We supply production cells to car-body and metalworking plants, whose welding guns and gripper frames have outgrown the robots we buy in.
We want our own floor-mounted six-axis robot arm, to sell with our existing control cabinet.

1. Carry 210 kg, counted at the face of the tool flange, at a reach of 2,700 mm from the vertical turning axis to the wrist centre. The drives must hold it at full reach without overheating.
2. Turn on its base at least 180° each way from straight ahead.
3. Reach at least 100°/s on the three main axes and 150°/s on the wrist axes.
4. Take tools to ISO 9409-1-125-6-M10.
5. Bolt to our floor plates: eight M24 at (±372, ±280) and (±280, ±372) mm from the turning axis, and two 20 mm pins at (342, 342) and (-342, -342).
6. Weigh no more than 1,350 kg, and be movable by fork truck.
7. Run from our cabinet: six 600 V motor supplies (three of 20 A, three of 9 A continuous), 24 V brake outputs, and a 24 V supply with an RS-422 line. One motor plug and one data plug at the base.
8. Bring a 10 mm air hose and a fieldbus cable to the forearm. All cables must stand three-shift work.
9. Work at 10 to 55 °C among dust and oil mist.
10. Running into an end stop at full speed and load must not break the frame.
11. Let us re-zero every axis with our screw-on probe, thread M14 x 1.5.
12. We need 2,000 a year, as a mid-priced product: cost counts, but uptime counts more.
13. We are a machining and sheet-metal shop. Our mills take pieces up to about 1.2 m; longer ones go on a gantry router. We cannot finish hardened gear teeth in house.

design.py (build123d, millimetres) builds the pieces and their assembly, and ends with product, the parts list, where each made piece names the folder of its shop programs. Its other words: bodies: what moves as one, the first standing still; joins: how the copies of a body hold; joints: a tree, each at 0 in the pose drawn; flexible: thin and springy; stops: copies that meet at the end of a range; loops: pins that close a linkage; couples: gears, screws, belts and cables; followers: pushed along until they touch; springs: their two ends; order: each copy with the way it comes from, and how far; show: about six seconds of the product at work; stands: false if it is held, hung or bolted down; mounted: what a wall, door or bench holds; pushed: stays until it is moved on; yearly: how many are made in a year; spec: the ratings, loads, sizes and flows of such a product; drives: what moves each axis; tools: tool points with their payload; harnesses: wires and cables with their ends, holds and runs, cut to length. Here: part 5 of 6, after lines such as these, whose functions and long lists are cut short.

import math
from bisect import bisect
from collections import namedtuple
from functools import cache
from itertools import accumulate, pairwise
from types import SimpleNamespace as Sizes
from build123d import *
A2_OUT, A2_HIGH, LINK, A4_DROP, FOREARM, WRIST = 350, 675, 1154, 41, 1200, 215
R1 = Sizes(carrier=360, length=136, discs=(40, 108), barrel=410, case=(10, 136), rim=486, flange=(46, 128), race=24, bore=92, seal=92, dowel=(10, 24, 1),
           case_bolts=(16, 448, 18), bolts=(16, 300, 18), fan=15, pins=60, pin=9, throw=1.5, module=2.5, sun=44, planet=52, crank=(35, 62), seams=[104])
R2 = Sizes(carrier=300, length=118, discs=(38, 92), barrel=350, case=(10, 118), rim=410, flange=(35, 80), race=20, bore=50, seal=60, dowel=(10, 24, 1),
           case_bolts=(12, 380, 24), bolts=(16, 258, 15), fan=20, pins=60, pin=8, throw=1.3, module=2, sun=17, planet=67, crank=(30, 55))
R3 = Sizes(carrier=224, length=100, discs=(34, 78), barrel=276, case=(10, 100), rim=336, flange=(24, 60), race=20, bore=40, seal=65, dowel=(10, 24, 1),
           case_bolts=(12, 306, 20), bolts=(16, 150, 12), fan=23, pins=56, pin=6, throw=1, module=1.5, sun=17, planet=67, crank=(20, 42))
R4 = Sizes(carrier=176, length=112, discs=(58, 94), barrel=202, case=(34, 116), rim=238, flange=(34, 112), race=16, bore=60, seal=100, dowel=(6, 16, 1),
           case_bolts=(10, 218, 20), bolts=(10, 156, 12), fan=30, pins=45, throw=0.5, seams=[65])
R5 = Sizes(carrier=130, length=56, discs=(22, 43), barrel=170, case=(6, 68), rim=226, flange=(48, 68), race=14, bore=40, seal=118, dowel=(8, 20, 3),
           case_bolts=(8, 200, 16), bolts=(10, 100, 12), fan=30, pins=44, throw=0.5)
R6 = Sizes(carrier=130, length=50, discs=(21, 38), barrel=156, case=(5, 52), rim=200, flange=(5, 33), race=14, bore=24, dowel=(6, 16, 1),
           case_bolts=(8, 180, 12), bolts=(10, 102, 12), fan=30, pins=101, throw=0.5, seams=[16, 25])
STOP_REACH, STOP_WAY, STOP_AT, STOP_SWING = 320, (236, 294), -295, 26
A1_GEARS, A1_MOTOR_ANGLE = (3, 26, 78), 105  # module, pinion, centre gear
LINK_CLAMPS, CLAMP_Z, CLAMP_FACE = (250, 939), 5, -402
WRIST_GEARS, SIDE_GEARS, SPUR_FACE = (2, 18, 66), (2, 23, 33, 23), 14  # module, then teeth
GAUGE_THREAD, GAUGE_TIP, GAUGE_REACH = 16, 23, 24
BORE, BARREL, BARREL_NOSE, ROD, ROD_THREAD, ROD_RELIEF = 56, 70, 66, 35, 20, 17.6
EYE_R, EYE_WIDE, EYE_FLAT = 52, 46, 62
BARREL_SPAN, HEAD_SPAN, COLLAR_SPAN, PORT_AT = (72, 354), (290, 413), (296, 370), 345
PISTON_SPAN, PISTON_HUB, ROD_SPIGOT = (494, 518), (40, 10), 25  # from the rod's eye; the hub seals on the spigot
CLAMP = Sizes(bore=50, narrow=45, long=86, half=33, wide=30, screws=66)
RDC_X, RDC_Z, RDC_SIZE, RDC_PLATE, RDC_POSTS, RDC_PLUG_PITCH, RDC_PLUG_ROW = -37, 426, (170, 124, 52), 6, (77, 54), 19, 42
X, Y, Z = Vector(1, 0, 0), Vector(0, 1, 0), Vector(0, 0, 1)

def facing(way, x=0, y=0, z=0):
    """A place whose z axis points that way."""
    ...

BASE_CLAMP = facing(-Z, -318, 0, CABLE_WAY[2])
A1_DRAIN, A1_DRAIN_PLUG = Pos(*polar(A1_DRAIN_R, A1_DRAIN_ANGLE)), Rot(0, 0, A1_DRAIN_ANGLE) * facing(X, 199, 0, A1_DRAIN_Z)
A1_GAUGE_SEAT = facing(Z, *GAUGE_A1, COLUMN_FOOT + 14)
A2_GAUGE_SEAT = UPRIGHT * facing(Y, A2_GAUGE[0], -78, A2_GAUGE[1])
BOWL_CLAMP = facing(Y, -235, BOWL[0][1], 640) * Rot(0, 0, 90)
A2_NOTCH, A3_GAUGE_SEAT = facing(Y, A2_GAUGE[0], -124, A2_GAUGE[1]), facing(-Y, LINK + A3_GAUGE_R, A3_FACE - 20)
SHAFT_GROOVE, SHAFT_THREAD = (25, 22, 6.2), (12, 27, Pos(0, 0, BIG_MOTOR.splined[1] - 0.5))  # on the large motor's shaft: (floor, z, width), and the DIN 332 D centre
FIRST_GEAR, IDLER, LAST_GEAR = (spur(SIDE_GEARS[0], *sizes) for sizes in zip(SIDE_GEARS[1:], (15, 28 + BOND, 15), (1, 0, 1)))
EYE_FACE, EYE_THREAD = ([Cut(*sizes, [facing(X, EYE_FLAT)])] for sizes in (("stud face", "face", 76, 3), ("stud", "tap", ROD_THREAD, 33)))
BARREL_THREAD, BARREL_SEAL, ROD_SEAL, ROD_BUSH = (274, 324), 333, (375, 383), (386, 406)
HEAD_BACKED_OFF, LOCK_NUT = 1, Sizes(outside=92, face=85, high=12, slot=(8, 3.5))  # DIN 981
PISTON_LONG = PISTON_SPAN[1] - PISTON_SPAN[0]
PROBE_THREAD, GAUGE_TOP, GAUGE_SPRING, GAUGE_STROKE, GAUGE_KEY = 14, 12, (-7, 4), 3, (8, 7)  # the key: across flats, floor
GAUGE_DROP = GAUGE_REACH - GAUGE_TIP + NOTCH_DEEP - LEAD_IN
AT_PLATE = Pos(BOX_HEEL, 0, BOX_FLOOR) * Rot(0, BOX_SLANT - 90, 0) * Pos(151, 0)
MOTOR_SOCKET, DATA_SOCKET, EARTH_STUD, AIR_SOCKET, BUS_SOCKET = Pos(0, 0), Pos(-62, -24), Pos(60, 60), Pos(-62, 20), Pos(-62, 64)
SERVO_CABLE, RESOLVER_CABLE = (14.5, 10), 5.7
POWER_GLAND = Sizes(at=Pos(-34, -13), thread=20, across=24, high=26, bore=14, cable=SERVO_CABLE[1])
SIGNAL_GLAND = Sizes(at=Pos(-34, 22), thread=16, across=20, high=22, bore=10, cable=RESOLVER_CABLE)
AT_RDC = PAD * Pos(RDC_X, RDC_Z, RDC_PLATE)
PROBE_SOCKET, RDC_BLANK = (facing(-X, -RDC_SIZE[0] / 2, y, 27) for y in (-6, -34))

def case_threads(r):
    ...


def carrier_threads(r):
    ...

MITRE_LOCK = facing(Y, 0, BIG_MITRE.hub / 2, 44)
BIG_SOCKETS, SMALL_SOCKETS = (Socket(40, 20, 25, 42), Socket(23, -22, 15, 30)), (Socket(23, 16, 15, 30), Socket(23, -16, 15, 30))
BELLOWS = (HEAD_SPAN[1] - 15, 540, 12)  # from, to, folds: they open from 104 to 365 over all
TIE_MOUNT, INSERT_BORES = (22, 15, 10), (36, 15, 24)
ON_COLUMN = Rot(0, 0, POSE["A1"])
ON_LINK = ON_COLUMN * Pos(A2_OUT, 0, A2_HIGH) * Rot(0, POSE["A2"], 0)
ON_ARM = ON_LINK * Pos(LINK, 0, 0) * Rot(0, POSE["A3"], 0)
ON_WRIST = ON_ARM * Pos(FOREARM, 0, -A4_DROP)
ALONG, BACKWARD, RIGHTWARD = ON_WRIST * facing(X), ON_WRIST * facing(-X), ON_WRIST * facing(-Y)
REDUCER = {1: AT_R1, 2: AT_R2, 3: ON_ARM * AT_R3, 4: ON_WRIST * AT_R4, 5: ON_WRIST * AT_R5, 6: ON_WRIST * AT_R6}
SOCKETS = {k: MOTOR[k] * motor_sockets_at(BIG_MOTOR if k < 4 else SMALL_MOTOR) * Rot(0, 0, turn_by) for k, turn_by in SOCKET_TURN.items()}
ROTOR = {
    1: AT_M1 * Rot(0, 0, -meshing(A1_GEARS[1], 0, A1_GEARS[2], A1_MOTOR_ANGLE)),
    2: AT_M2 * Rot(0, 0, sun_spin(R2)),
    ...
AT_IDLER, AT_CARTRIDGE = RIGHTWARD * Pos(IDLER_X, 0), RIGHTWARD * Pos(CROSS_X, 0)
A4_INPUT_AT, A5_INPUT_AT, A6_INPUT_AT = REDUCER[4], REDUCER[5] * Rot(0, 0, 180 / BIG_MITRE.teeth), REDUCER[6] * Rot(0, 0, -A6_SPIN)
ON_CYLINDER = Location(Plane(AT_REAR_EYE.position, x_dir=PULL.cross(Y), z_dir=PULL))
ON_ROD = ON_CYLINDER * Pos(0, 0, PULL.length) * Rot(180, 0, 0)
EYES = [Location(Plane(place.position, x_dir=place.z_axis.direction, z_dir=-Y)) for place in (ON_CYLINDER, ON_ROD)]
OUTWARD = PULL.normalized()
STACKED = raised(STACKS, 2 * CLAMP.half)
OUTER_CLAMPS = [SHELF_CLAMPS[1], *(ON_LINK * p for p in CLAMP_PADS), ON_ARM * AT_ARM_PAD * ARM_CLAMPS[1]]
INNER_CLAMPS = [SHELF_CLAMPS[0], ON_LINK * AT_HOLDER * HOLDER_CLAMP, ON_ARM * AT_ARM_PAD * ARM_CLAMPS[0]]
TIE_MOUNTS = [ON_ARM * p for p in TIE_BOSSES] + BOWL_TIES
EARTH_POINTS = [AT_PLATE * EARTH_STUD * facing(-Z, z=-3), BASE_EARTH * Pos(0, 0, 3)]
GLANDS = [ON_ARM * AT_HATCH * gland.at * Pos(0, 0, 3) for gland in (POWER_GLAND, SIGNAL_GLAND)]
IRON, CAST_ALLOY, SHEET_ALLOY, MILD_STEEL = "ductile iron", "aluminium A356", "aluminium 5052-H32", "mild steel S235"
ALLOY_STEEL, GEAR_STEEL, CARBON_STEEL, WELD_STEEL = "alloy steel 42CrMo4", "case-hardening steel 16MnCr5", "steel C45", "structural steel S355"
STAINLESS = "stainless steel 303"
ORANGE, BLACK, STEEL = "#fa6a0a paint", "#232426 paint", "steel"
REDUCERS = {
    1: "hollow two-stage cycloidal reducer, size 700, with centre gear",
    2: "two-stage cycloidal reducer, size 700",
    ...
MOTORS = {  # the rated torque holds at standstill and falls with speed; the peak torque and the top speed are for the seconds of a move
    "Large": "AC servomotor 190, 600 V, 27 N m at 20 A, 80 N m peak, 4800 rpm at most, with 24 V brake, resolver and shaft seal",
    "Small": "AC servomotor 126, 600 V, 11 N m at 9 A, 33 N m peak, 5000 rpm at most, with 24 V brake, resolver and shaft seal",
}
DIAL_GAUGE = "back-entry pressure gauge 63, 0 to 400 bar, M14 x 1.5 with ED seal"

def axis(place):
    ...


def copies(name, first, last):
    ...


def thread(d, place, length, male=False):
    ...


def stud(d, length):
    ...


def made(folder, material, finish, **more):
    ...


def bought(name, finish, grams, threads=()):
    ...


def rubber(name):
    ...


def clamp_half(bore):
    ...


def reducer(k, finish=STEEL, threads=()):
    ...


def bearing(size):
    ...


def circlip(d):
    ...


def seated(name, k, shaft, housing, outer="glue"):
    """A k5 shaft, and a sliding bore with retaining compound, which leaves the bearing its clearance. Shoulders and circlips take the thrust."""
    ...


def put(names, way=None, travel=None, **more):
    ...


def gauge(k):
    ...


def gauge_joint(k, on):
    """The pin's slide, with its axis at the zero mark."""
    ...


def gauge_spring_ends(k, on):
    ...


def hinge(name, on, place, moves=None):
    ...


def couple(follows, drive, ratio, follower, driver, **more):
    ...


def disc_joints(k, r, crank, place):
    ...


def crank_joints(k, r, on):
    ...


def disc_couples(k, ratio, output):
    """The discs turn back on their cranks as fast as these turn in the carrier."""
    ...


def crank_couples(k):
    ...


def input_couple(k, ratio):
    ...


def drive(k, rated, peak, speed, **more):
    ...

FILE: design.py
ZERO_MARKS, GAUGE_LINKS = (0, -90, 90, 0, 0, 0), ("column", "column", "link arm", "forearm", "swing body", "swing body")
NOTCHED = [*copies("Reference piece", 1, 3), "A4 reducer carrier-1", "Neck-1", "Tool flange-1"]
INTO_BOWL, INTO_BASE = [Y * 30, Z * 250], [X * 70, -Z * 190]
UNDER_ARCH = [-ON_LINK.x_axis.direction * 160 + Y * 14, -Y * 200]
EYE_STUD = thread(ROD_THREAD, Pos(0, 0, EYE_FLAT - 4), 20, True)

# Wiring. The controller stands in a cabinet of its own; everything ends at the connector box.
# 600 V drives in the cabinet, by the motor socket: A1 to A3 20 A each (60 A peak) on 6 mm2 and M40 plugs, A4 to A6 9 A each (27 A peak) on 1.5 mm2 and M23 plugs.
# 24 V brake outputs of those drives, by the motor socket: 1.2 A each on 0.5 mm2. The stop button cuts both, and the brakes close.
# Each motor has one screened hybrid cable for power and brake. The jackets end above the clamp in the column, and the fine-stranded cores go on
# singly through A1, in a loose copper braid that carries the six screens on. Screens are clamped all round, in the motor socket and in each plug.
# 24 V 0.3 A and the RS-422 line, by the data socket to the resolver board, which makes 5 V and 3.3 V.
# Each resolver and motor temperature sensor goes to its input J1 to J6 of that board on four twisted pairs, the zeroing probe to J8.
# The drain wire of each signal screen has a pin of its own, which the board's screws earth.
# Through A1 all lie loose in the liner. For 185 degrees the cores (719 degrees a metre) need 260 along its axis, the two signal cables (386) 480 of their 520.
RESOLVER_CORES = [("EXC_P", "white"), ("EXC_N", "brown"), ("SIN{}_P", "green"), ("SIN{}_N", "yellow"), ("GND", "grey"), ("TEMP{}", "pink"), ("COS{}_P", "blue"), ("COS{}_N", "red"), ("SCREEN", "black")]
DATA_CORES = [("TX_P", "white"), ("TX_N", "brown"), ("RX_P", "green"), ("RX_N", "yellow"), ("+24V", "red"), ("GND", "blue"), ("SCREEN", "black")]
PROBE_CORES = [("+3V3", "brown"), ("PROBE_A", "white"), ("PROBE_B", "black"), ("GND", "blue")]
OUTER_HOSE, INNER_HOSE = "conduit 38", "conduit 34"


def led(frame, *points):
    return [(frame * Pos(point)).position for point in points]


def end(on, by, place, **more):
    return {"on": on, "by": by, "at": place.position, "out": axis(place), "row": place.y_axis.direction, **more}


def motor_end(k, resolver=False):
    socket = (BIG_SOCKETS if k < 4 else SMALL_SOCKETS)[resolver]
    return end(f"Large motor sockets-{k}" if k < 4 else f"Small motor sockets-{k - 3}", f"M{socket.thread} {12 if resolver else 6}",
               SOCKETS[k] * facing(-Y, socket.x, -socket.mouth, socket.high), keyed="by its insert and its lead's length", fitted_in_place=True)


def board_end(k):
    return {"board": "Resolver board-1", "ref": f"J{k}", "keyed": "by its way in the entry strip", "fitted_in_place": True}


def clamped(names, by, first, places):
    return {name: {"by": f"{by}-{k}", "at": (place * Pos(0, 0, CLAMP.half)).position, "along": place.x_axis.direction} for k, (name, place) in enumerate(zip(names, places), first)}


def breakout(frame, point, way):
    return {"at": led(frame, point)[0], "along": axis(frame * facing(Vector(way).normalized()))}


def tied(k, across):
    return {"tie": f"Tie mount-{k + 1}", "at": (TIE_MOUNTS[k] * Pos(0, 0, TIE_MOUNT[2] + across / 2)).position, "along": TIE_MOUNTS[k].x_axis.direction}


def motor_cores(k):
    """Net, pin of the motor socket, pin of the motor's plug, colour, section and current."""
    size, amps = (6, 20) if k < 4 else (1.5, 9)
    rows = [(f"U{k}", 1, "brown", size, amps), (f"V{k}", 2, "black", size, amps), (f"W{k}", 6, "grey", size, amps), ("PE", 3, "green-yellow", size, 0),
            (f"BRAKE{k}+", 4, "red", 0.5, 1.2), (f"BRAKE{k}-", 5, "blue", 0.5, 1.2)]
    return [(net, str(6 * (k - 1) + pin), str(pin), *rest) for net, pin, *rest in rows]


def motor_wires(k):
    return [[net, f"motors.{pin}", f"jackets.{pin}", f"{size} mm2 {colour} flex 1000 V", amps] for net, pin, _, colour, size, amps in motor_cores(k)]


def motor_cable(k):
    return {"kind": f"4x{motor_cores(k)[0][4]}+2x0.5 screened hybrid servo robot cable 1000 V", "d": SERVO_CABLE[k > 3], "from": "jackets", "to": f"M{k}",
            "cores": [[net, first, last, f"{colour} {size} mm2", amps] for net, first, last, colour, size, amps in motor_cores(k)]}


def signal_cable(start, finish, cores, k=""):
    return {"kind": f"{len(cores) - 1}x0.14 screened torsion robot cable", "from": start, "to": finish,
            "cores": [[net.format(k), str(pin), str(pin), colour, 0.3] for pin, (net, colour) in enumerate(cores, 1)]}


def resolver_lead(k, *runs, **holds):
    return {"name": f"A{k} resolver", "ends": {f"R{k}": motor_end(k, True), f"J{k}": board_end(k)},
            "holds": holds, "runs": runs, "cables": [signal_cable(f"J{k}", f"R{k}", RESOLVER_CORES, k)], "after": MOTORS_WIRED}


def to_board(k):
    return [AT_RDC.position + (RDC_PLUG_PITCH * (k - 4), y, RDC_PLUG_ROW) for y in (30, 0)]


def inside_plate(place, depth):
    return AT_PLATE * place * facing(-Z, z=-depth)


MOTORS_WIRED = "Narrow clamp half-3"
HARNESSES = [
    {
        "name": "Motors",
        "after": MOTORS_WIRED,

        "ends": {
            "motors": end("Motor socket-1", "heavy-duty 40", inside_plate(MOTOR_SOCKET, 8), amps=40, fitted_in_place=True, after="Hood screw-3"),
            **{name: end(f"Earth nut-{k}", "ring M8", place * facing(-X, z=6.8), row=axis(place), after="Hood screw-3")
               for k, (name, place) in enumerate(zip(("earth", "base earth"), EARTH_POINTS), 1)},
            "jackets": {"by": "strip", "body": "column", **breakout(BOWL_CLAMP, (-70, -20, CLAMP.half), (5, 4, 0))},
            **{f"M{k}": motor_end(k) for k in SOCKETS},
            **{f"R{k}": motor_end(k, True) for k in (3, 4, 5, 6)},
            **{f"J{k}": board_end(k) for k in (3, 4, 5, 6)},
        },
        "holds": {
            **clamped(["base"], "Core clamp insert", 1, [BASE_CLAMP]),
            **clamped(["bowl"], "Large clamp insert", 1, [BOWL_CLAMP]),
            **clamped(["shelf", "shoulder", "forearm"], "Narrow clamp half", 4, INNER_CLAMPS),
            "box": breakout(BASE_CLAMP, (-75, 0, CLAMP.half), X),
            "column": breakout(BOWL_CLAMP, (45, 0, CLAMP.half), X),
            "resolvers": breakout(ON_COLUMN, (-40, -145, 474), -Y),
            "arm": breakout(ON_ARM, (355, 165, 135), (1, 10, -4)),
            "A3": breakout(ON_ARM, (228, 146, -14), -X),
            "A4": tied(0, 15),
            "A5": tied(1, 15),
            **{name: {"by": f"{name}-1", **breakout(place, (0, 0, gland.high - 4), -Z)} for name, place, gland in zip(("Power gland", "Signal gland"), GLANDS, (POWER_GLAND, SIGNAL_GLAND))},
        },
        "runs": [
            ["motors", 62, "box"],
            ["earth", 170, [-490, 58, 185], [-450, 30, 150], "box"],
            ["base earth", 150, [-385, 55, 140], [-420, 35, 135], "box"],
            ["box", 75, "base"],
            {"via": ["base", 1070, [-220, -25, 125], [-110, -30, 90], [-25, -20, 105], [12, -12, 180], [12, -12, 440], [4, -14, 640], [-45, -22, 715], [-120, -30, 750], [-180, -40, 740], "jackets"], "cover": "braid"},
            ["jackets", 75, "bowl"],
            ["bowl", 45, "column"],
            ["column", 375, [-210, -32, 520], [-148, -6, 488], [-85, 20, 515], "M1"],
            ["column", 685, [-205, -50, 525], [-120, -58, 505], [-10, -56, 570], [55, -25, 640], [100, 35, 680], [150, 62, 692], "M2"],
            {"via": ["column", 345, [-215, -45, 520], [-130, -45, 480], [-55, -75, 475], "resolvers"], "cover": "braid"},
            *(["resolvers", length, *to_board(k), f"J{k}"] for k, length in ((3, 141), (4, 139), (5, 143), (6, 151))),
            {"via": ["column", 680, [-280, -42, 515], [-350, -95, 478], [-415, -225, 462], [-360, -345, 466], "shelf"], "cover": INNER_HOSE},
            {"via": ["shelf", 805, [40, -366, 460], [220, -335, 490], [320, -270, 590], "shoulder"], "cover": INNER_HOSE},
            {"via": ["shoulder", 1634, *led(ON_LINK, (600, -290, 0), (944, -300, 0), (1084, -312, 0)),
                     [-352, -345, 1673], [-337, -270, 1813], [-207, -125, 1878], "forearm"], "cover": INNER_HOSE},
            {"via": ["forearm", 98, "arm"], "cover": "braid"},
            ["arm", 290, *led(ON_ARM, (358, 212, 80), (340, 200, 15), (290, 162, -12)), "A3"],
            ["arm", 605, *led(ON_ARM, (335, 215, 122), (250, 220, 125), (120, 145, 135), (0, 130, 135), (-110, 125, 110)), "A4"],
            ["arm", 720, *led(ON_ARM, (355, 225, 70), (300, 210, -30), (150, 135, -120), (0, 126, -135)), "A5"],
            # Between its gland and its plug, each lead of A6 is too short to reach a connecting shaft
            ["arm", 245, *led(ON_ARM, (356, 222, 90), (350, 228, 25)), "Power gland", 170, *led(ON_ARM, (364, 84, -19), (410, 68, -22)), "M6"],
            ["arm", 290, *led(ON_ARM, (372, 225, 85), (365, 232, 0), (350, 195, -48)), "Signal gland", 190, *led(ON_ARM, (360, 88, -53), (410, 75, -55)), "R6"],
            ["A3", 156, "M3"],
            ["A3", 190, "R3"],
            *([f"A{k}", 160, f"{plug}{k}"] for k in (4, 5) for plug in "MR"),
        ],
        "wires": [["PE", "earth.1", "motors.37", "6 mm2 green-yellow"], ["PE", "base earth.1", "motors.38", "6 mm2 green-yellow"],
                  *(wire for k in SOCKETS for wire in motor_wires(k))],
        "cables": [*(motor_cable(k) for k in SOCKETS), *(signal_cable(f"J{k}", f"R{k}", RESOLVER_CORES, k) for k in (3, 4, 5, 6))],
    },
    {
        "name": "Data and air",
        "after": "Wide clamp half-3",
        "ends": {
            "data": end("Signal socket-1", "solder", inside_plate(DATA_SOCKET, 14), pitch=2),
            "bus": end("Signal socket-2", "solder", inside_plate(BUS_SOCKET, 14), pitch=2),
            "air": end("Air coupling-1", "fitting", inside_plate(AIR_SOCKET, 14), after="Hood screw-3"),
            "J7": board_end(7),
            "tool": {"by": "open", "body": "forearm", "at": (OUTER_CLAMPS[-1] * Pos(70, 0, CLAMP.half)).position, "out": -OUTER_CLAMPS[-1].x_axis.direction},
        },
        "holds": {
            **clamped(["base", "bowl"], "Small clamp insert", 1, STACKED),
            **clamped(["shelf", "shoulder", "elbow", "forearm"], "Wide clamp half", 13, OUTER_CLAMPS),
            "column": breakout(STACKED[1], (45, 0, CLAMP.half), X),
            "deck": tied(3, 7),
        },
        "runs": [
            ["data", 265, [-440, -60, 85], "base"],
            ["bus", 272, [-440, 90, 85], "base"],
            ["air", 218, "base"],
            ["base", 1290, [-220, 30, 60], [-110, 35, 48], [-40, 12, 80], [-18, 2, 170], [-18, 2, 440], [-18, -2, 690], [-55, 2, 768], [-125, 10, 790], [-205, 20, 755], "bowl"],
            ["bowl", 45, "column"],
            ["column", 210, [-232, 40, 520], [-195, 38, 472], "deck"],
            ["deck", 378, [-30, -60, 490], [20, -130, 475], *to_board(7), "J7"],
            {"via": ["column", 900, [-270, 18, 520], [-340, -5, 495], [-400, -50, 472], [-475, -160, 480], [-475, -310, 490], [-370, -435, 475], "shelf"], "cover": OUTER_HOSE},
            {"via": ["shelf", 805, [10, -458, 450], [180, -455, 480], [280, -450, 620], [265, -440, 760], "shoulder"], "cover": OUTER_HOSE},
            {"via": ["shoulder", LINK_CLAMPS[1] - LINK_CLAMPS[0] + 1, *led(ON_LINK, (590, -445, CLAMP_Z)), "elbow"], "cover": OUTER_HOSE},
            {"via": ["elbow", 860, [-322, -435, 1573], [-342, -410, 1703], [-292, -315, 1803], [-202, -180, 1863], "forearm"], "cover": OUTER_HOSE},
            ["forearm", 70, "tool"],
        ],
        "cables": [
            signal_cable("data", "J7", DATA_CORES),
            signal_cable("bus", "tool", [(f"TOOL_{net}", colour) for net, colour in DATA_CORES]),
            {"kind": "PU hose 10x7", "d": 10, "from": "air", "to": "tool"},
        ],
    },
    resolver_lead(1, ["R1", 250, [0, 44, 560], [55, 44, 510], "deck"], ["deck", 380, [45, -65, 468], [-30, -110, 500], [-90, -165, 490], *to_board(1), "J1"], deck=tied(2, 6)),
    resolver_lead(2, ["R2", 710, [205, 115, 660], [120, 95, 655], [95, 40, 625], [75, -30, 540], [5, -90, 488], [-70, -170, 488], *to_board(2), "J2"]),
    {
        "name": "Probe",
        "after": "Board screw-1",
        "ends": {"socket": end("Probe socket-1", "lead", AT_RDC * PROBE_SOCKET * facing(-Z, z=-9), pitch=2), "J8": {"board": "Resolver board-1", "ref": "J8"}},
        "runs": [["socket", 50, "J8"]],
        "wires": [[net, f"socket.{pin}", f"J8.{pin}", f"AWG26 {colour}", 0.02] for pin, (net, colour) in enumerate(PROBE_CORES, 1)],
    },
]

product = {
    "name": "Six-axis heavy-payload robot arm, 210 kg at 2700 mm",
    "yearly": 2000,
    "pieces": {  # cap screws are of grade 10.9; threads, and the eyes and piston on theirs, take a locking compound
        "Base": made("base", IRON, BLACK),
        "Column": made("column", IRON, ORANGE, threads=[thread(12, p, GAUGE_THREAD) for p in (A1_GAUGE_SEAT, A2_GAUGE_SEAT)]),
        "Link arm": made("link_arm", IRON, ORANGE, threads=[thread(12, A3_GAUGE_SEAT, GAUGE_THREAD)]),
        "Forearm": made("forearm", CAST_ALLOY, ORANGE),
        "Wrist gearbox": made("wrist_gearbox", CAST_ALLOY, ORANGE),
        "Neck": made("neck", IRON, ORANGE),
        "Swing body": made("swing_body", CAST_ALLOY, ORANGE),
        "Tool flange": made("tool_flange", ALLOY_STEEL, "blackened steel"),
        "Oval cover": made("oval_cover", CAST_ALLOY, ORANGE),
        "A5 cover": made("a5_cover", SHEET_ALLOY, ORANGE),
        "A1 reducer case": reducer(1, ORANGE),
        "A1 reducer carrier": reducer(1, STEEL, carrier_threads(R1)),
        "A1 main bearing": reducer(1),
        "A1 main seal": rubber(REDUCERS[1]),
        "A1 first cycloid disc": reducer(1),
        "A1 second cycloid disc": reducer(1),
        "A1 crankshaft": reducer(1),
        "A1 crank bearing": reducer(1),
        "A1 O-ring": {"bought": "ORING 405x3"},
        "A1 face ring": {"bought": "ORING 92x3"},
        "A1 drain ring": {"bought": "ORING 14x3"},
        "A2 reducer case": reducer(2, ORANGE),
        "A2 reducer carrier": reducer(2, STEEL, carrier_threads(R2)),
        "A2 main bearing": reducer(2),
        "A2 main seal": rubber(REDUCERS[2]),
        "A2 first cycloid disc": reducer(2),
        "A2 second cycloid disc": reducer(2),
        "A2 crankshaft": reducer(2),
        "A2 crank bearing": reducer(2),
        "A2 O-ring": {"bought": "ORING 345x3"},
        "A2 face ring": {"bought": "ORING 60x3"},
        "A3 reducer case": reducer(3, ORANGE),
        "A3 reducer carrier": reducer(3, STEEL, carrier_threads(R3)),
        "A3 main bearing": reducer(3),
        "A3 main seal": rubber(REDUCERS[3]),
        "A3 first cycloid disc": reducer(3),
        "A3 second cycloid disc": reducer(3),
        "A3 crankshaft": reducer(3),
        "A3 crank bearing": reducer(3),
        "A3 O-ring": {"bought": "ORING 271x3"},
        "A3 face ring": {"bought": "ORING 65x3"},
        "A4 reducer case": reducer(4, ORANGE, case_threads(R4)),
        "A4 reducer carrier": reducer(4, ORANGE, carrier_threads(R4)),
        "A4 main bearing": reducer(4),
        "A4 main seal": rubber(REDUCERS[4]),
        "A4 first cycloid disc": reducer(4),
        "A4 second cycloid disc": reducer(4),
        "A4 reducer input": reducer(4),
        "A4 face ring": {"bought": "ORING 100x3"},
        "A5 reducer case": reducer(5, ORANGE, case_threads(R5)),
        "A5 reducer carrier": reducer(5, STEEL, carrier_threads(R5)),
        "A5 main bearing": reducer(5),
        "A5 main seal": rubber(REDUCERS[5]),
        "A5 first cycloid disc": reducer(5),
        "A5 second cycloid disc": reducer(5),
        "A5 reducer input": reducer(5),
        "A5 O-ring": {"bought": "ORING 165x3"},
        "A5 face ring": {"bought": "ORING 118x3"},
        "A6 reducer case": reducer(6, ORANGE, case_threads(R6)),
        "A6 reducer carrier": reducer(6, STEEL, carrier_threads(R6)),
        "A6 main bearing": reducer(6),
        "A6 main seal": rubber(REDUCERS[6]),
        "A6 first cycloid disc": reducer(6),
        "A6 second cycloid disc": reducer(6),
        "A6 reducer input": reducer(6),
        "A6 O-ring": {"bought": "ORING 151x3"},
        "A1 centre gear": reducer(1),
        "A1 centre bearing": reducer(1),
        "Large motor housing": bought(MOTORS["Large"], BLACK, 7500),
        "Large motor stator": bought(MOTORS["Large"], "copper", 11000),
        "Large motor rotor": bought(MOTORS["Large"], STEEL, 7500, [thread(SHAFT_THREAD[0], SHAFT_THREAD[2], SHAFT_THREAD[1])]),
        "Large motor brake": bought(MOTORS["Large"], STEEL, 3200),
        "Large motor resolver": bought(MOTORS["Large"], "copper", 400),
        "Large motor bearing": bought(MOTORS["Large"], STEEL, 350),
        "Large motor sockets": bought(MOTORS["Large"], "nickel", 200),
        "Small motor housing": bought(MOTORS["Small"], BLACK, 2800),
        "Small motor stator": bought(MOTORS["Small"], "copper", 4000),
        "Small motor rotor": bought(MOTORS["Small"], STEEL, 2600),
        "Small motor brake": bought(MOTORS["Small"], STEEL, 1200),
        "Small motor resolver": bought(MOTORS["Small"], "copper", 250),
        "Small motor bearing": bought(MOTORS["Small"], STEEL, 130),
        "Small motor sockets": bought(MOTORS["Small"], "nickel", 200),
        "Large motor ring": {"bought": "ORING 175x2.5"},
        "Small motor ring": {"bought": "ORING 105x2.5"},
        "Large dowel": bought("hardened diamond dowel pin 10 m6 x 24, steel", STEEL, 12),
        "Small dowel": bought("hardened diamond dowel pin 6 m6 x 16, steel", STEEL, 3),
        "A5 dowel": bought("hardened diamond dowel pin 8 m6 x 20, steel", STEEL, 6),
        "Cable tube": made("cable_tube", CARBON_STEEL, STEEL),
        "Cable liner": made("cable_liner", "acetal (POM)", "black plastic"),
        "Cable tube seal": rubber("rotary shaft seal 85 x 110 x 12"),
        "Stop dog": made("stop_dog", ALLOY_STEEL, ORANGE),  # the foundry delivers it quenched and tempered: its neck then bears 360 kN
        "Trailing stop": made("trailing_stop", WELD_STEEL, "blackened steel"),
        "Crush tube": made("crush_tube", WELD_STEEL, "blackened steel"),
        "Striker plate": made("striker_plate", WELD_STEEL, "blackened steel"),
        "A1 buffer": made("a1_buffer", "TPU", "white plastic"),
        "Tower cover": made("tower_cover", MILD_STEEL, BLACK),
        "A1 pinion": made("a1_pinion", GEAR_STEEL, STEEL),
        "A2 pinion": made("a2_pinion", GEAR_STEEL, STEEL),
        "A3 pinion": made("a3_pinion", GEAR_STEEL, STEEL),
        "Pinion set screw": {"bought": "ISO4026 M6x10"},
        "A1 pinion screw": {"bought": "ISO4762 M12x45"},
        "A3 pinion bearing inner ring": bearing("6006"),
        "A3 pinion bearing outer ring": bearing("6006"),
        "A3 pinion seal": rubber("rotary shaft seal 30 x 47 x 7"),
        "Connecting shaft": made("connecting_shaft", WELD_STEEL, "blackened steel"),
        "Shaft end": made("shaft_end", GEAR_STEEL, "blackened steel"),
        "A6 coupling": made("a6_coupling", CARBON_STEEL, "blackened steel"),
        "Coupling pin": {"bought": "slotted spring pin ISO 8752 3 x 24, heavy duty, 6.32 kN", "material": "spring steel", "finish": "oiled spring steel", "grams": 0.796, "flexible": True},
        "A4 pinion": made("a4_pinion", GEAR_STEEL, STEEL),
        "A5 pinion": made("a5_pinion", GEAR_STEEL, STEEL),
        "Wrist pinion bearing inner ring": bearing("32004"),
        "Wrist pinion bearing outer ring": bearing("32004"),
        "Wrist pinion seal": rubber("rotary shaft seal 20 x 35 x 7"),
        "A4 wheel": made("a4_wheel", GEAR_STEEL, STEEL),
        "A5 wheel": made("a5_wheel", GEAR_STEEL, STEEL),
        "A5 tube": made("a5_tube", ALLOY_STEEL, STEEL),
        "A6 shaft": made("a6_shaft", ALLOY_STEEL, STEEL),
        "Neck sleeve": made("neck_sleeve", CARBON_STEEL, STEEL),
        "Tube rear bearing inner ring": bearing("6807"),
        "Tube rear bearing outer ring": bearing("6807"),
        "Sleeve bearing inner ring": bearing("6907"),
        "Sleeve bearing outer ring": bearing("6907"),
        "A6 shaft bearing inner ring": bearing("6902"),
        "A6 shaft bearing outer ring": bearing("6902"),
        "Large mitre gear": bought("hardened and ground mitre gear, module 3, 24 teeth, two keyways", STEEL, 370, [thread(6, MITRE_LOCK, 7.5)]),
        "Small mitre gear": bought("hardened and ground mitre gear, module 2.5, 18 teeth", STEEL, 100),
        "Trunnion": made("trunnion", ALLOY_STEEL, STEEL),
        "Bearing cartridge": made("bearing_cartridge", CARBON_STEEL, STEEL),
        "A5 support bearing inner ring": bearing("3816"),
        "A5 support bearing outer ring": bearing("3816"),
        "Trunnion seal": rubber("rotary shaft seal 80 x 105 x 7"),
        "Cross shaft": made("cross_shaft", ALLOY_STEEL, STEEL),
        "Cross shaft bearing inner ring": bearing("6002"),
        "Cross shaft bearing outer ring": bearing("6002"),
        "First side gear": made("first_side_gear", GEAR_STEEL, STEEL),
        "Idler gear": made("idler_gear", GEAR_STEEL, STEEL),
        "Last side gear": made("last_side_gear", GEAR_STEEL, STEEL),
        "Idler pin": made("idler_pin", ALLOY_STEEL, STEEL),
        "Idler bearing inner ring": bearing("6902"),
        "Idler bearing outer ring": bearing("6902"),
        "Large key": bought("low parallel key DIN 6885-3 B 10 x 6 x 14", STEEL, 7),
        "Parallel key": bought("parallel key DIN 6885 B 5 x 5 x 14", STEEL, 3),
        "Large shim": bought("shim ring 35 x 45 x 0.5, steel, DIN 988", STEEL, 2.5),  # shims are picked for each mitre's backlash
        "Small shim": bought("shim ring 15 x 21 x 0.5, steel, DIN 988", STEEL, 0.7),
        "Mitre set screw": {"bought": "ISO4026 M6x6"},
        "Gear circlip": circlip(15),
        "Pinion circlip": circlip(20),
        "Wheel circlip": circlip(35),
        "A4 wheel circlip": circlip(58),
        "Sleeve circlip": circlip(35),
        "Balancer eye": made("balancer_eye", IRON, BLACK, threads=[thread(ROD_THREAD, EYE_THREAD[0].places[0], 27)]),
        "Cylinder bottom": made("cylinder_bottom", WELD_STEEL, BLACK, threads=[EYE_STUD]),
        "Cylinder barrel": made("cylinder_barrel", WELD_STEEL, BLACK, threads=[thread(BARREL, Pos(0, 0, BARREL_THREAD[1]), BARREL_THREAD[1] - BARREL_THREAD[0], True)]),
        "Cylinder head": made("cylinder_head", IRON, BLACK, threads=[thread(BARREL, facing(-Z, z=HEAD_SPAN[0]), 30)]),
        "Piston rod": made("piston_rod", ALLOY_STEEL, "chrome", threads=[EYE_STUD, thread(ROD_THREAD, Pos(0, 0, PISTON_SPAN[1]), 20, True)]),
        "Piston": made("piston", "cast iron", STEEL, threads=[thread(ROD_THREAD, Pos(0, 0, PISTON_LONG), 20)]),
        "Piston seal": rubber("hydraulic piston seal 56 x 47 x 5, 400 bar"),
        "Rod seal": rubber("hydraulic rod seal 35 x 45 x 7, 400 bar"),
        "Barrel O-ring": {"bought": "ORING 61x3"},
        "Barrel back-up ring": {**bought("scarf-cut back-up ring 61.2 x 66 x 1.4", "white plastic", 1.5), "material": "PTFE", "flexible": True},
        "Piston O-ring": {"bought": "ORING 21x2.5"},
        "Back-up ring": {**bought("scarf-cut back-up ring 21 x 25 x 1.4", "white plastic", 0.3), "material": "PTFE", "flexible": True},
        "Head lock nut": bought("slotted lock nut DIN 981 KM 14, M70 x 2", "blackened steel", 240, [thread(BARREL, Pos(0, 0, LOCK_NUT.high), LOCK_NUT.high)]),
        "Breather": bought("breather filter M6", BLACK, 25, [stud(6, 6)]),
        "Rod bush": bought("wrapped composite bush 35 x 39 x 20", "bronze", 36),
        "Rod wiper": rubber("rod wiper seal 35 x 45 x 7"),
        "Bellows": rubber("vented rod bellows 58 to 35, with its two band clamps"),
        "Accumulator": bought("hydraulic diaphragm accumulator 0.95 l, 350 bar, nitrogen precharged to 157 bar, M18 x 1.5 with ED seal", BLACK, 5200, [stud(18, 12)]),
        "Pressure gauge": bought(DIAL_GAUGE, "stainless steel", 190, [stud(14, 11)]),
        "Gauge dial": bought(DIAL_GAUGE, "white paint", 10),
        "Bursting disc": bought("screw-in bursting disc 350 bar, M14 x 1.5 with ED seal", "zinc steel", 18, [stud(14, 12)]),
        "Filling valve": bought("hydraulic test coupling with check valve and cap, 630 bar, M14 x 1.5 with ED seal", "zinc steel", 75, [stud(14, 12)]),
        "Bleed valve": bought("hydraulic bleed valve, 400 bar, M14 x 1.5 with ED seal", "zinc steel", 30, [stud(14, 12)]),
        "Riser plug": bought("screw plug DIN908 M14x1.5 with ED seal", "zinc steel", 18, [stud(14, 12)]),
        "Eye bearing inner ring": bearing("SL04 5008"),
        "Eye bearing outer ring": bearing("SL04 5008"),
        "Balancer pin": made("balancer_pin", ALLOY_STEEL, STEEL),
        "Pivot set screw": {"bought": "ISO4026 M12x30"},
        "Thrust ring": made("thrust_ring", CARBON_STEEL, "blackened steel"),
        "Pin plate": made("pin_plate", MILD_STEEL, ORANGE),
        "Pivot washer": bought("large washer ISO 7094 M12", "zinc steel", 43),
        "Gauge cartridge": made("gauge_cartridge", STAINLESS, "stainless steel", threads=[stud(12, GAUGE_THREAD), thread(PROBE_THREAD, Pos(0, 0, GAUGE_TOP), 7, True)]),
        "Gauge pin": made("gauge_pin", STAINLESS, "stainless steel"),
        "Gauge spring": made("gauge_spring", "spring steel", STEEL),
        "Gauge clip": {"bought": "DIN6799 3.2"},
        "Gauge cap": {**bought("threaded protective cap M14 x 1.5 with hexagon socket 6", "black plastic", 2.3, [thread(PROBE_THREAD, facing(-Z, z=3), 9.8)]), "material": "PA6"},
        "Gauge holder": made("gauge_holder", CARBON_STEEL, "blackened steel"),
        "Gauge holder screw": {"bought": "ISO4762 M5x16"},
        "Reference piece": made("reference_piece", CARBON_STEEL, "blackened steel"),
        "Stop buffer": {**bought("polyurethane buffer 44 x 26, M8 stud", "white plastic", 55, [stud(8, 12)]), "material": "TPU"},
        "A5 buffer": {**bought("polyurethane buffer 40 x 16, M8 stud", "black plastic", 32, [stud(8, 12)]), "material": "TPU"},
        "Oil plug": bought("taper screw plug DIN906 M18x1.5", "blackened steel", 16, [stud(18, 10)]),
        "A1 drain plug": bought("magnetic taper screw plug DIN906 M14x1.5", "blackened steel", 9, [stud(14, 10)]),
        "Wrist oil plug": bought("taper screw plug DIN906 M14x1.5", "blackened steel", 9, [stud(14, 10)]),
        "Wrist drain plug": bought("magnetic screw plug DIN908 M14x1.5 with ED seal", "blackened steel", 18, [stud(14, 12)]),
        "Box frame": made("box_frame", MILD_STEEL, BLACK),
        "Connector plate": made("connector_plate", MILD_STEEL, BLACK),
        "Box hood": made("box_hood", MILD_STEEL, BLACK),
        "Box side": made("box_side", MILD_STEEL, BLACK),
        "Motor socket": bought("heavy-duty bulkhead socket 24 B, modular, 830 V 40 A, IP65, with screen clamps and sealed rear entry", "grey paint", 420),
        "Signal socket": bought("M23 panel socket, 12 pins, M20 x 1.5, IP67, potted at the rear", "nickel", 55, [stud(20, 14)]),
        "Air coupling": bought("bulkhead air coupling DN 5 for hose 10, M20 x 1.5", "nickel", 60, [stud(20, 14)]),
        "Panel nut": bought("panel nut M20 x 1.5", "nickel", 6, [thread(20, Pos(0, 0, 4), 4)]),
        "Earth stud": {"bought": "ISO4762 M8x25"},
        "Base earth stud": {"bought": "ISO4026 M8x35"},
        "Earth nut": {"bought": "ISO4032 M8"},
        "Hood nut": {"bought": "CLINCH M6"},
        "Socket nut": {"bought": "CLINCH M4"},
        "Column bracket": made("column_bracket", MILD_STEEL, BLACK),
        "Forearm bracket": made("forearm_bracket", MILD_STEEL, BLACK),
        "Hose holder": made("hose_holder", WELD_STEEL, ORANGE),
        "Hatch cover": made("hatch_cover", SHEET_ALLOY, ORANGE),
        "Power gland": bought("cable gland M20 x 1.5, cable 7 to 13 mm, brass, IP68, with its sealing ring", "nickel", 38, [stud(20, 8)]),
        "Signal gland": bought("cable gland M16 x 1.5, cable 4.5 to 10 mm, brass, IP68, with its sealing ring", "nickel", 26, [{**stud(16, 8), "pitch": 1.5}]),
        "Power gland nut": bought("panel nut M20 x 1.5", "nickel", 6, [thread(20, Pos(0, 0, 4), 4)]),
        "Signal gland nut": bought("panel nut M16 x 1.5", "nickel", 5, [{**thread(16, Pos(0, 0, 4), 4), "pitch": 1.5}]),
        "Wide clamp half": clamp_half(CLAMP.bore),
        "Narrow clamp half": clamp_half(CLAMP.narrow),
        "Large clamp insert": rubber("slit clamp insert 50 to 36"),
        "Core clamp insert": rubber("slit clamp insert 50 to 24"),
        "Small clamp insert": rubber("slit clamp insert 50 to 15"),
        "Tie mount": {**bought("screw-on cable tie mount M5", "black plastic", 3), "material": "PA6"},
        "Tie mount screw": {"bought": "ISO4762 M5x10"},
        "Resolver plate": made("resolver_plate", MILD_STEEL, BLACK),
        "Resolver gasket": made("resolver_gasket", "rubber NBR", "black rubber"),
        "Resolver box": made("resolver_box", CAST_ALLOY, BLACK),
        "Resolver board": made("resolver_board", "FR4", "green plastic"),
        "Entry strip": rubber("split cable entry strip, 7 ways"),
        "Probe socket": bought("M12 panel socket, 4 pins, with leads and cap", "dark grey plastic", 25, [stud(14, 9)]),
        "Blank plug": bought("blanking plug M14 x 1.5 with its seal", "nickel", 14, [stud(14, 6)]),
        "A1 carrier screw": {"bought": "ISO4762 M16x60"},
        "A1 ring screw": {"bought": "ISO4762 M16x100", "finish": ORANGE},
        "Stop dog screw": {"bought": "ISO4762 M16x120", "finish": ORANGE},
        "A2 case screw": {"bought": "ISO4762 M12x65", "finish": ORANGE},
        "A2 carrier screw": {"bought": "ISO4762 M16x50"},
        "A3 case screw": {"bought": "ISO4762 M12x55", "finish": ORANGE},
        "A3 carrier washer": bought("small washer ISO 7092 M16, 300 HV", STEEL, 8),
        "A3 carrier screw": {"bought": "ISO4762 M16x60"},
        "Large motor screw": {"bought": "ISO4762 M12x25"},
        "Small motor screw": {"bought": "ISO4762 M8x25"},
        "Wrist screw": {"bought": "ISO4762 M10x180", "finish": ORANGE},
        "Gearbox screw": {"bought": "ISO4762 M6x90"},
        "Neck screw": {"bought": "ISO4762 M10x40", "finish": ORANGE},
        "A5 carrier screw": {"bought": "ISO4762 M10x70"},
        "A5 case screw": {"bought": "ISO4762 M8x25"},
        "A5 cover screw": {"bought": "ISO4762 M5x12"},
        "A6 case screw": {"bought": "ISO4762 M8x35"},
        "Flange screw": {"bought": "ISO4762 M10x20"},
        "Trunnion screw": {"bought": "ISO4762 M6x35"},
        "Cartridge screw": {"bought": "ISO4762 M4x12"},
        "Idler screw": {"bought": "ISO10642 M6x20"},
        "Oval cover screw": {"bought": "ISO4762 M6x20"},
        "Pin screw": {"bought": "ISO4762 M12x20"},
        "Pin plate screw": {"bought": "ISO4762 M8x20"},
        "Tower washer": {"bought": "ISO7089 M8"},
        "Tower screw": {"bought": "ISO4762 M8x20"},
        "Box screw": {"bought": "ISO4762 M8x16"},
        "Hood screw": {"bought": "ISO4762 M6x10"},
        "Socket screw": {"bought": "ISO4762 M4x10"},
        "Column bracket screw": {"bought": "ISO4762 M10x20"},
        "Forearm bracket screw": {"bought": "ISO10642 M6x16"},
        "Forearm clamp screw": {"bought": "ISO4762 M6x80"},
        "Hose holder screw": {"bought": "ISO4762 M8x16", "finish": ORANGE},
        "Hatch screw": {"bought": "ISO4762 M6x16"},
        "Stacked clamp screw": {"bought": "ISO4762 M6x140"},
        "Clamp screw": {"bought": "ISO4762 M6x75"},
        "Resolver plate screw": {"bought": "ISO4762 M6x16"},
        "Resolver box screw": {"bought": "ISO4762 M5x50"},
        "Board screw": {"bought": "ISO4762 M3x6"},
    },
    "bodies": {
        "base": ["Base-1", "A1 reducer carrier-1", *copies("A1 crank bearing", 1, 6), "A1 face ring-1", "A1 centre bearing-1", "Large dowel-1",
            "A1 drain ring-1", "A1 drain plug-1", "Cable liner-1", *copies("Tower washer", 1, 4),
            "Cable tube-1", "Tower cover-1", "Reference piece-1", "Box frame-1", "Connector plate-1", "Box hood-1", "Box side-1", "Motor socket-1",
            *copies("Signal socket", 1, 2), "Air coupling-1", *copies("Panel nut", 1, 3), "Earth stud-1", "Base earth stud-1",
            *copies("Earth nut", 1, 4), *copies("Hood nut", 1, 8), *copies("Socket nut", 1, 4), "Wide clamp half-1", "Wide clamp half-3",
            "Wide clamp half-9", "Wide clamp half-11", "Core clamp insert-1", "Small clamp insert-1", *copies("A1 carrier screw", 1, 18),
            *copies("Tower screw", 1, 4), *copies("Box screw", 1, 4), *copies("Hood screw", 1, 8), *copies("Socket screw", 1, 4),
            *copies("Stacked clamp screw", 1, 2)],
        "column": ["Column-1", "A1 reducer case-1", *copies("A1 main bearing", 1, 2), "A1 main seal-1", "A1 O-ring-1", "A2 reducer carrier-1",
            *copies("A2 crank bearing", 1, 6), "A2 face ring-1", "A1 centre bearing-2", *copies("Large motor housing", 1, 2),
            *copies("Large motor stator", 1, 2), *copies("Large motor brake", 1, 2), *copies("Large motor resolver", 1, 2),
            *copies("Large motor bearing", 1, 4), *copies("Large motor sockets", 1, 2), *copies("Large motor ring", 1, 2), "Large dowel-2",
            "Cable tube seal-1", "Stop dog-1", "Eye bearing inner ring-1", "Balancer pin-1", "Pivot set screw-1", "Thrust ring-1", "Pivot washer-1",
            *gauge(1), *gauge(2), *copies("Oil plug", 1, 2), "Column bracket-1", "Wide clamp half-2", *copies("Wide clamp half", 4, 5),
            "Wide clamp half-10", *copies("Wide clamp half", 12, 13), "Narrow clamp half-1", "Narrow clamp half-4", "Large clamp insert-1",
            "Small clamp insert-2", *copies("Tie mount", 3, 4), *copies("Tie mount screw", 3, 4), "Resolver plate-1", "Resolver box-1",
            "Resolver gasket-1", "Blank plug-1",
            "Resolver board-1", "Entry strip-1", "Probe socket-1", *copies("A1 ring screw", 1, 14), *copies("Stop dog screw", 1, 4),
            *copies("A2 carrier screw", 1, 15), *copies("Large motor screw", 1, 8), "Pin screw-1", *copies("Column bracket screw", 1, 2),
            *copies("Stacked clamp screw", 3, 4), *copies("Clamp screw", 1, 2), *copies("Clamp screw", 7, 8), *copies("Resolver plate screw", 1, 4),
            *copies("Resolver box screw", 1, 4), *copies("Board screw", 1, 5)],
        "link arm": ["Link arm-1", "A2 reducer case-1", *copies("A2 main bearing", 1, 2), "A2 main seal-1", "A2 O-ring-1", "A3 reducer case-1",
            *copies("A3 main bearing", 1, 2), "A3 main seal-1", "A3 O-ring-1", "Eye bearing inner ring-2", "Balancer pin-2", "Thrust ring-2",
            "Pin plate-1", *gauge(3), "Reference piece-2", *copies("Stop buffer", 1, 2), *copies("Oil plug", 3, 6), "Hose holder-1",
            *copies("Wide clamp half", 6, 7), *copies("Wide clamp half", 14, 15), "Narrow clamp half-2", "Narrow clamp half-5",
            *copies("A2 case screw", 1, 24), *copies("A3 case screw", 1, 20), "Pin screw-2", *copies("Pin plate screw", 1, 4),
            *copies("Hose holder screw", 1, 2), *copies("Clamp screw", 3, 6), *copies("Clamp screw", 9, 10)],
        "forearm": ["Forearm-1", "Wrist gearbox-1", "A3 reducer carrier-1", *copies("A3 crank bearing", 1, 6), "A3 face ring-1", "A4 reducer case-1",
            *copies("A4 main bearing", 1, 2), "A4 main seal-1", "Large motor housing-3", "Large motor stator-3", "Large motor brake-3",
            "Large motor resolver-3", *copies("Large motor bearing", 5, 6), "Large motor sockets-3", *copies("Small motor housing", 1, 3),
            *copies("Small motor stator", 1, 3), *copies("Small motor brake", 1, 3), *copies("Small motor resolver", 1, 3),
            *copies("Small motor bearing", 1, 6), *copies("Small motor sockets", 1, 3), "Small motor ring-1", "Large dowel-3",
            "A3 pinion bearing outer ring-1", "A3 pinion seal-1", *copies("Wrist pinion bearing outer ring", 1, 4), *copies("Wrist pinion seal", 1, 2),
            *gauge(4), "Gauge holder-1", *copies("Gauge holder screw", 1, 2), *copies("Gearbox screw", 1, 4), *copies("Small dowel", 3, 4), "Wrist drain plug-1",
            "Reference piece-3", *copies("Stop buffer", 3, 4), "Wrist oil plug-1", "Forearm bracket-1", "Hatch cover-1",
            "Power gland-1", "Signal gland-1", "Power gland nut-1", "Signal gland nut-1",
            "Wide clamp half-8", "Wide clamp half-16", "Narrow clamp half-3", "Narrow clamp half-6", *copies("Tie mount", 1, 2),
            *copies("Tie mount screw", 1, 2), *copies("A3 carrier washer", 1, 12), *copies("A3 carrier screw", 1, 12),
            *copies("Large motor screw", 9, 12), *copies("Small motor screw", 1, 12), *copies("Wrist screw", 1, 20),
            *copies("Forearm bracket screw", 1, 2), *copies("Forearm clamp screw", 1, 2), *copies("Hatch screw", 1, 4), *copies("Clamp screw", 11, 12)],
        "neck": ["Neck-1", "A4 reducer carrier-1", "A4 face ring-1", "A5 reducer carrier-1", "A5 face ring-1", "Small dowel-1", *copies("A5 dowel", 1, 3),
            "Neck sleeve-1", *copies("Sleeve bearing outer ring", 1, 2), "Trunnion-1", "A5 support bearing inner ring-1",
            *copies("Cross shaft bearing outer ring", 1, 2), *copies("Wrist oil plug", 3, 4), *copies("Neck screw", 1, 12), *copies("A5 carrier screw", 1, 12),
            *copies("Trunnion screw", 1, 6)],
        "swing body": ["Swing body-1", "Oval cover-1", "A5 cover-1", "A5 reducer case-1", *copies("A5 main bearing", 1, 2), "A5 main seal-1",
            "A5 O-ring-1", "A6 reducer case-1", *copies("A6 main bearing", 1, 2), "A6 main seal-1", "A6 O-ring-1", "Bearing cartridge-1",
            "A5 support bearing outer ring-1", "Trunnion seal-1", *copies("Cross shaft bearing outer ring", 3, 4), "Idler pin-1",
            *copies("Idler bearing inner ring", 1, 2), "Gear circlip-7", *gauge(5), *gauge(6), *copies("A5 case screw", 1, 16),
            "Gauge holder-2", *copies("Gauge holder screw", 3, 4), *copies("Idler screw", 1, 2), "Wrist oil plug-2", *copies("Wrist oil plug", 5, 6),
            *copies("A5 cover screw", 1, 6), *copies("A6 case screw", 1, 12), *copies("Cartridge screw", 1, 4), *copies("Oval cover screw", 1, 8),
            *copies("A5 buffer", 1, 2)],
        "flange": ["Tool flange-1", "A6 reducer carrier-1", "Small dowel-2", *copies("Flange screw", 1, 12)],
        "A1 first disc": ["A1 first cycloid disc-1"],
        "A1 second disc": ["A1 second cycloid disc-1"],
        "A1 crank 1": ["A1 crankshaft-1"],
        "A1 crank 2": ["A1 crankshaft-2"],
        "A1 crank 3": ["A1 crankshaft-3"],
        "A2 first disc": ["A2 first cycloid disc-1"],
        "A2 second disc": ["A2 second cycloid disc-1"],
        "A2 crank 1": ["A2 crankshaft-1"],
        "A2 crank 2": ["A2 crankshaft-2"],
        "A2 crank 3": ["A2 crankshaft-3"],
        "A3 first disc": ["A3 first cycloid disc-1"],
        "A3 second disc": ["A3 second cycloid disc-1"],
        "A3 crank 1": ["A3 crankshaft-1"],
        "A3 crank 2": ["A3 crankshaft-2"],
        "A3 crank 3": ["A3 crankshaft-3"],
        "A4 first disc": ["A4 first cycloid disc-1"],
        "A4 second disc": ["A4 second cycloid disc-1"],
        "A4 input": ["A4 reducer input-1", "A4 wheel-1", "Tube rear bearing outer ring-1", "A4 wheel circlip-1"],
        "A5 first disc": ["A5 first cycloid disc-1"],
        "A5 second disc": ["A5 second cycloid disc-1"],
        "A5 input": ["A5 reducer input-1", "Large mitre gear-2", *copies("Large key", 5, 6), "Large shim-2", "Mitre set screw-2"],
        "A6 first disc": ["A6 first cycloid disc-1"],
        "A6 second disc": ["A6 second cycloid disc-1"],
        "A6 input": ["A6 reducer input-1", "Small mitre gear-4", "Parallel key-6", "Small shim-4", "Gear circlip-4"],
        "A1 centre gear": ["A1 centre gear-1"],
        "A1 rotor": ["Large motor rotor-1", "A1 pinion-1", "A1 pinion screw-1"],
        "A2 rotor": ["Large motor rotor-2", "A2 pinion-1", "Pinion set screw-1"],
        "A3 rotor": ["Large motor rotor-3", "A3 pinion-1", "Pinion set screw-2", "A3 pinion bearing inner ring-1"],
        "A4 rotor": ["Small motor rotor-1", "Connecting shaft-1", "Shaft end-1", "Shaft end-3", "A4 pinion-1",
            *copies("Wrist pinion bearing inner ring", 1, 2), "Pinion circlip-1"],
        "A5 rotor": ["Small motor rotor-2", "Connecting shaft-2", "Shaft end-2", "Shaft end-4", "A5 pinion-1",
            *copies("Wrist pinion bearing inner ring", 3, 4), "Pinion circlip-2"],
        "A6 rotor": ["Small motor rotor-3", "A6 coupling-1", "A6 shaft-1", "A6 shaft bearing inner ring-1", "Small mitre gear-1", "Parallel key-1",
            "Small shim-1", "Gear circlip-1", "Coupling pin-1"],
        "trailing stop": ["Trailing stop-1", *copies("Crush tube", 1, 2), *copies("Striker plate", 1, 2), *copies("A1 buffer", 1, 2)],
        "A5 tube": ["A5 wheel-1", "A5 tube-1", "Tube rear bearing inner ring-1", *copies("Sleeve bearing inner ring", 1, 2),
            "A6 shaft bearing outer ring-1", "Large mitre gear-1", *copies("Large key", 1, 4), "Large shim-1", "Mitre set screw-1",
            *copies("Wheel circlip", 1, 2), "Sleeve circlip-1"],
        "first cross shaft": ["Small mitre gear-2", "Cross shaft-1", *copies("Cross shaft bearing inner ring", 1, 2), "First side gear-1",
            *copies("Parallel key", 2, 3), "Small shim-2", "Gear circlip-2", "Gear circlip-5"],
        "last cross shaft": ["Small mitre gear-3", "Cross shaft-2", *copies("Cross shaft bearing inner ring", 3, 4), "Last side gear-1",
            *copies("Parallel key", 4, 5), "Small shim-3", "Gear circlip-3", "Gear circlip-6"],
        "idler": ["Idler gear-1", *copies("Idler bearing outer ring", 1, 2)],
        "cylinder": ["Balancer eye-1", "Cylinder bottom-1", "Cylinder barrel-1", "Cylinder head-1", "Head lock nut-1", "Rod seal-1", "Rod wiper-1",
            "Barrel O-ring-1", "Barrel back-up ring-1", "Breather-1", "Rod bush-1", "Bellows-1", *copies("Accumulator", 1, 2), "Pressure gauge-1", "Gauge dial-1",
            "Bursting disc-1", "Filling valve-1", "Bleed valve-1", "Riser plug-1", "Eye bearing outer ring-1"],
        "rod": ["Balancer eye-2", "Piston rod-1", "Piston-1", "Piston seal-1", "Piston O-ring-1", "Back-up ring-1", "Eye bearing outer ring-2"],
        **{f"A{k} gauge pin": [f"Gauge pin-{k}", f"Gauge clip-{k}"] for k in REDUCER},
    },
    "joins": [  # the hatch cover, the wrist's two covers, its trunnion and the A4 case are bedded in liquid sealant under their screws
        *(join for k in (1, 2, 3, 4) for join in seated("Wrist pinion bearing", k, "A4 pinion-1" if k < 3 else "A5 pinion-1", "Wrist gearbox-1")),
        *seated("Tube rear bearing", 1, "A5 tube-1", "A4 reducer input-1"),

        *(join for k in (1, 2) for join in seated("Sleeve bearing", k, "A5 tube-1", "Neck sleeve-1")),
        *seated("A6 shaft bearing", 1, "A6 shaft-1", "A5 tube-1"),
        *(join for k in (1, 2) for join in seated("Cross shaft bearing", k, "Cross shaft-1", "Trunnion-1")),
        *(join for k in (3, 4) for join in seated("Cross shaft bearing", k, "Cross shaft-2", "Bearing cartridge-1")),
        *([outer, "Idler gear-1", "glue"] for outer in copies("Idler bearing outer ring", 1, 2)),  # retaining compound
        *(join for k in (1, 2) for join in seated("Eye bearing", k, f"Balancer pin-{k}", f"Balancer eye-{k}", "press")),
        *([a, b, "press"] for a, b in [
            ("A5 support bearing outer ring-1", "Swing body-1"), ("Coupling pin-1", "A6 coupling-1"), ("Cable liner-1", "Cable tube-1"),
            ("A1 buffer-1", "Striker plate-1"), ("A1 buffer-2", "Striker plate-2"),
            ("Cable tube seal-1", "Column-1"), ("A3 pinion seal-1", "Forearm-1"), ("Wrist pinion seal-1", "Wrist gearbox-1"), ("Wrist pinion seal-2", "Wrist gearbox-1"),
            ("Trunnion seal-1", "Swing body-1"), ("Rod seal-1", "Cylinder head-1"), ("Rod bush-1", "Cylinder head-1"), ("Rod wiper-1", "Cylinder head-1"),
            *zip(copies("Large dowel", 1, 3), ("Base-1", "Column-1", "Forearm-1")),  # to the floor of their holes in the castings, so that no force passes a main bearing
            *((dowel, f"A{k} reducer carrier-1") for k, dowel in zip((4, 6), copies("Small dowel", 1, 2))),
            *((dowel, "A5 reducer carrier-1") for dowel in copies("A5 dowel", 1, 3)), *((dowel, "Wrist gearbox-1") for dowel in copies("Small dowel", 3, 4)),
            *((nut, "Box frame-1") for nut in copies("Hood nut", 1, 4)), *((nut, "Connector plate-1") for nut in copies("Hood nut", 5, 8) + copies("Socket nut", 1, 4)),
            ("Reference piece-1", "Base-1"), ("Reference piece-2", "Link arm-1"), ("Reference piece-3", "Forearm-1")]),
        ["A4 wheel-1", "A4 reducer input-1", "glue"],
        ["Neck sleeve-1", "Neck-1", "glue"],  # retaining compound; its collar seats in the neck, and stands clear of the carrier
        ["A5 support bearing inner ring-1", "Trunnion-1", "glue"],  # a sliding fit with retaining compound, so that no force passes the balls
        *([f"Shaft end-{k}", f"Connecting shaft-{2 - k % 2}", "weld"] for k in (1, 2, 3, 4)),
        *([f"Crush tube-{k}", other, "weld"] for k in (1, 2) for other in ("Trailing stop-1", f"Striker plate-{k}")),
        ["Cylinder bottom-1", "Cylinder barrel-1", "weld"],
        *([insert, half, "clamp"] for insert, half in zip(["Core clamp insert-1", "Large clamp insert-1", *copies("Small clamp insert", 1, 2)], copies("Wide clamp half", 9, 12))),
        ["Bellows-1", "Cylinder head-1", "clamp"],
        ["Entry strip-1", "Resolver plate-1", "snap"],
    ],
    "joints": [
        hinge("A1", "base", REDUCER[1], "column"),
        hinge("A2", "column", ON_LINK * facing(Y), "link arm"),
        hinge("A3", "link arm", ON_ARM * facing(Y), "forearm"),
        hinge("A4", "forearm", ALONG, "neck"),
        hinge("A5", "neck", ON_WRIST * facing(Y), "swing body"),
        hinge("A6", "swing body", ALONG * Pos(0, 0, WRIST), "flange"),
        *crank_joints(1, R1, "base"),
        *crank_joints(2, R2, "column"),
        *crank_joints(3, R3, "forearm"),
        *(hinge(f"A{k} rotor", "column" if k < 3 else "forearm", ROTOR[k]) for k in (1, 2, 3, 4, 5)),
        hinge("A6 rotor", "neck", ROTOR[6]),  # it lies on the axis of A4, and its shaft ends in the neck
        hinge("first cross shaft", "neck", RIGHTWARD),
        hinge("A1 centre gear", "column", REDUCER[1]),
        hinge("A4 input", "forearm", REDUCER[4]),
        hinge("A5 input", "neck", REDUCER[5]),
        hinge("A6 input", "swing body", REDUCER[6]),
        *disc_joints(4, R4, "A4 input", A4_INPUT_AT),
        *disc_joints(5, R5, "A5 input", A5_INPUT_AT),
        *disc_joints(6, R6, "A6 input", A6_INPUT_AT),
        hinge("A5 tube", "neck", BACKWARD),
        hinge("idler", "swing body", AT_IDLER),
        hinge("last cross shaft", "swing body", AT_CARTRIDGE),
        hinge("cylinder", "column", EYES[0]),
        {"name": "rod", "type": "slide", "on": "cylinder", "moves": "rod", "at": ON_ROD.position, "axis": OUTWARD, "range": [-38, 222]},
        {**hinge("trailing stop", "base", REDUCER[1]), "range": [-STOP_SWING, STOP_SWING]},
        *(gauge_joint(k, on) for k, on in enumerate(GAUGE_LINKS, 1)),
    ],
    "loops": [{"between": ["rod", "link arm"], "at": ON_ROD.position, "axis": Y}],
    "followers": [{"joint": "trailing stop", "between": [buffer, "Stop dog-1"], "pushed": True} for buffer in copies("A1 buffer", 1, 2)],
    "stops": [
        *({"joint": "trailing stop", "at": way * STOP_SWING, "between": ["Trailing stop-1", "Base-1"]} for way in (-1, 1)),
        *({"joint": f"A{k} gauge pin", "at": GAUGE_DROP, "between": [f"Gauge pin-{k}", notched]} for k, notched in enumerate(NOTCHED, 1)),
        *({"joint": f"A{k} gauge pin", "at": 0, "between": [f"Gauge clip-{k}", f"Gauge cartridge-{k}"]} for k in REDUCER),
    ],
    "springs": [
        *(gauge_spring_ends(k, on) for k, on in enumerate(GAUGE_LINKS, 1)),
        # The bellows is clamped to the head and to the rod, and stretches between them
        {"copy": "Bellows-1", "from": ["cylinder", *led(ON_CYLINDER, (0, 0, BELLOWS[0]))], "to": ["rod", *led(ON_CYLINDER, (0, 0, BELLOWS[1]))]},
    ],
    # The wrist is a differential: the A5 pinion also makes up for the turn of A4, and the first side gear for that of A5.
    # The controller adds those shares; each couple gives only the share of its own axis
    "couples": [
        *disc_couples(1, R1.pins, "case"),
        *disc_couples(2, -R2.pins, "case"),
        *disc_couples(3, R3.pins, "carrier"),
        *disc_couples(4, R4.pins, "carrier"),
        *disc_couples(5, R5.pins, "case"),
        *disc_couples(6, R6.pins, "carrier"),
        *(pair for k in (1, 2, 3) for pair in crank_couples(k)),
        input_couple(4, (1 - R4.pins) / R4.pins),
        input_couple(5, -1),
        input_couple(6, (1 - R6.pins) / R6.pins),
        couple("A1 centre gear", "A1 crank 1", -R1.planet / R1.sun - 1 / R1.pins, "A1 centre gear-1", "A1 crankshaft-1", unit=True),  # the column's own turn is counted in
        couple("A1 rotor", "A1 centre gear", A1_GEARS[2] / A1_GEARS[1], "A1 pinion-1", "A1 centre gear-1"),
        couple("A2 rotor", "A2 crank 1", -R2.planet / R2.sun, "A2 pinion-1", "A2 crankshaft-1"),
        couple("A3 rotor", "A3 crank 1", -R3.planet / R3.sun, "A3 pinion-1", "A3 crankshaft-1"),
        couple("A4 rotor", "A4 input", WRIST_GEARS[2] / WRIST_GEARS[1], "A4 pinion-1", "A4 wheel-1"),
        couple("A5 tube", "A5 input", -1, "Large mitre gear-1", "Large mitre gear-2"),
        couple("A5 rotor", "A5 tube", WRIST_GEARS[2] / WRIST_GEARS[1], "A5 pinion-1", "A5 wheel-1"),
        couple("last cross shaft", "A6 input", 1, "Small mitre gear-3", "Small mitre gear-4"),
        couple("idler", "last cross shaft", -LAST_GEAR.count / IDLER.count, "Idler gear-1", "Last side gear-1"),
        couple("first cross shaft", "idler", -IDLER.count / FIRST_GEAR.count, "First side gear-1", "Idler gear-1"),
        couple("A6 rotor", "first cross shaft", 1, "Small mitre gear-1", "Small mitre gear-2"),
    ],
    # Overall ratios 216, 236, 221, 161, 161 and 100; rated torques are those at standstill, and the top speeds take 3650 to 4810 rpm.
    # The balancer, at 167 to 252 bar, takes up to 7460 N m off A2.
    "drives": [
        drive(1, 4900, 14000, 123),
        drive(2, 5400, 16000, 115),
        drive(3, 5000, 12000, 112),
        drive(4, 1500, 3500, 179),
        drive(5, 1500, 3500, 172, **{"with": "A4"}),
        drive(6, 900, 2200, 219, **{"with": "A4"}),  # its motor turns with A5 too
    ],
    "tools": [{"on": "Tool flange-1", "at": (ALONG * Pos(0, 0, WRIST)).position, "payload_kg": 210}],
    "harnesses": HARNESSES,
    "order": [
        put(["Base-1"]),
        put(["Cable tube-1"], Z, 20),
        put(["Large dowel-1"], Z, 20),
        put(["A1 drain plug-1"], axis(A1_DRAIN_PLUG), 15),
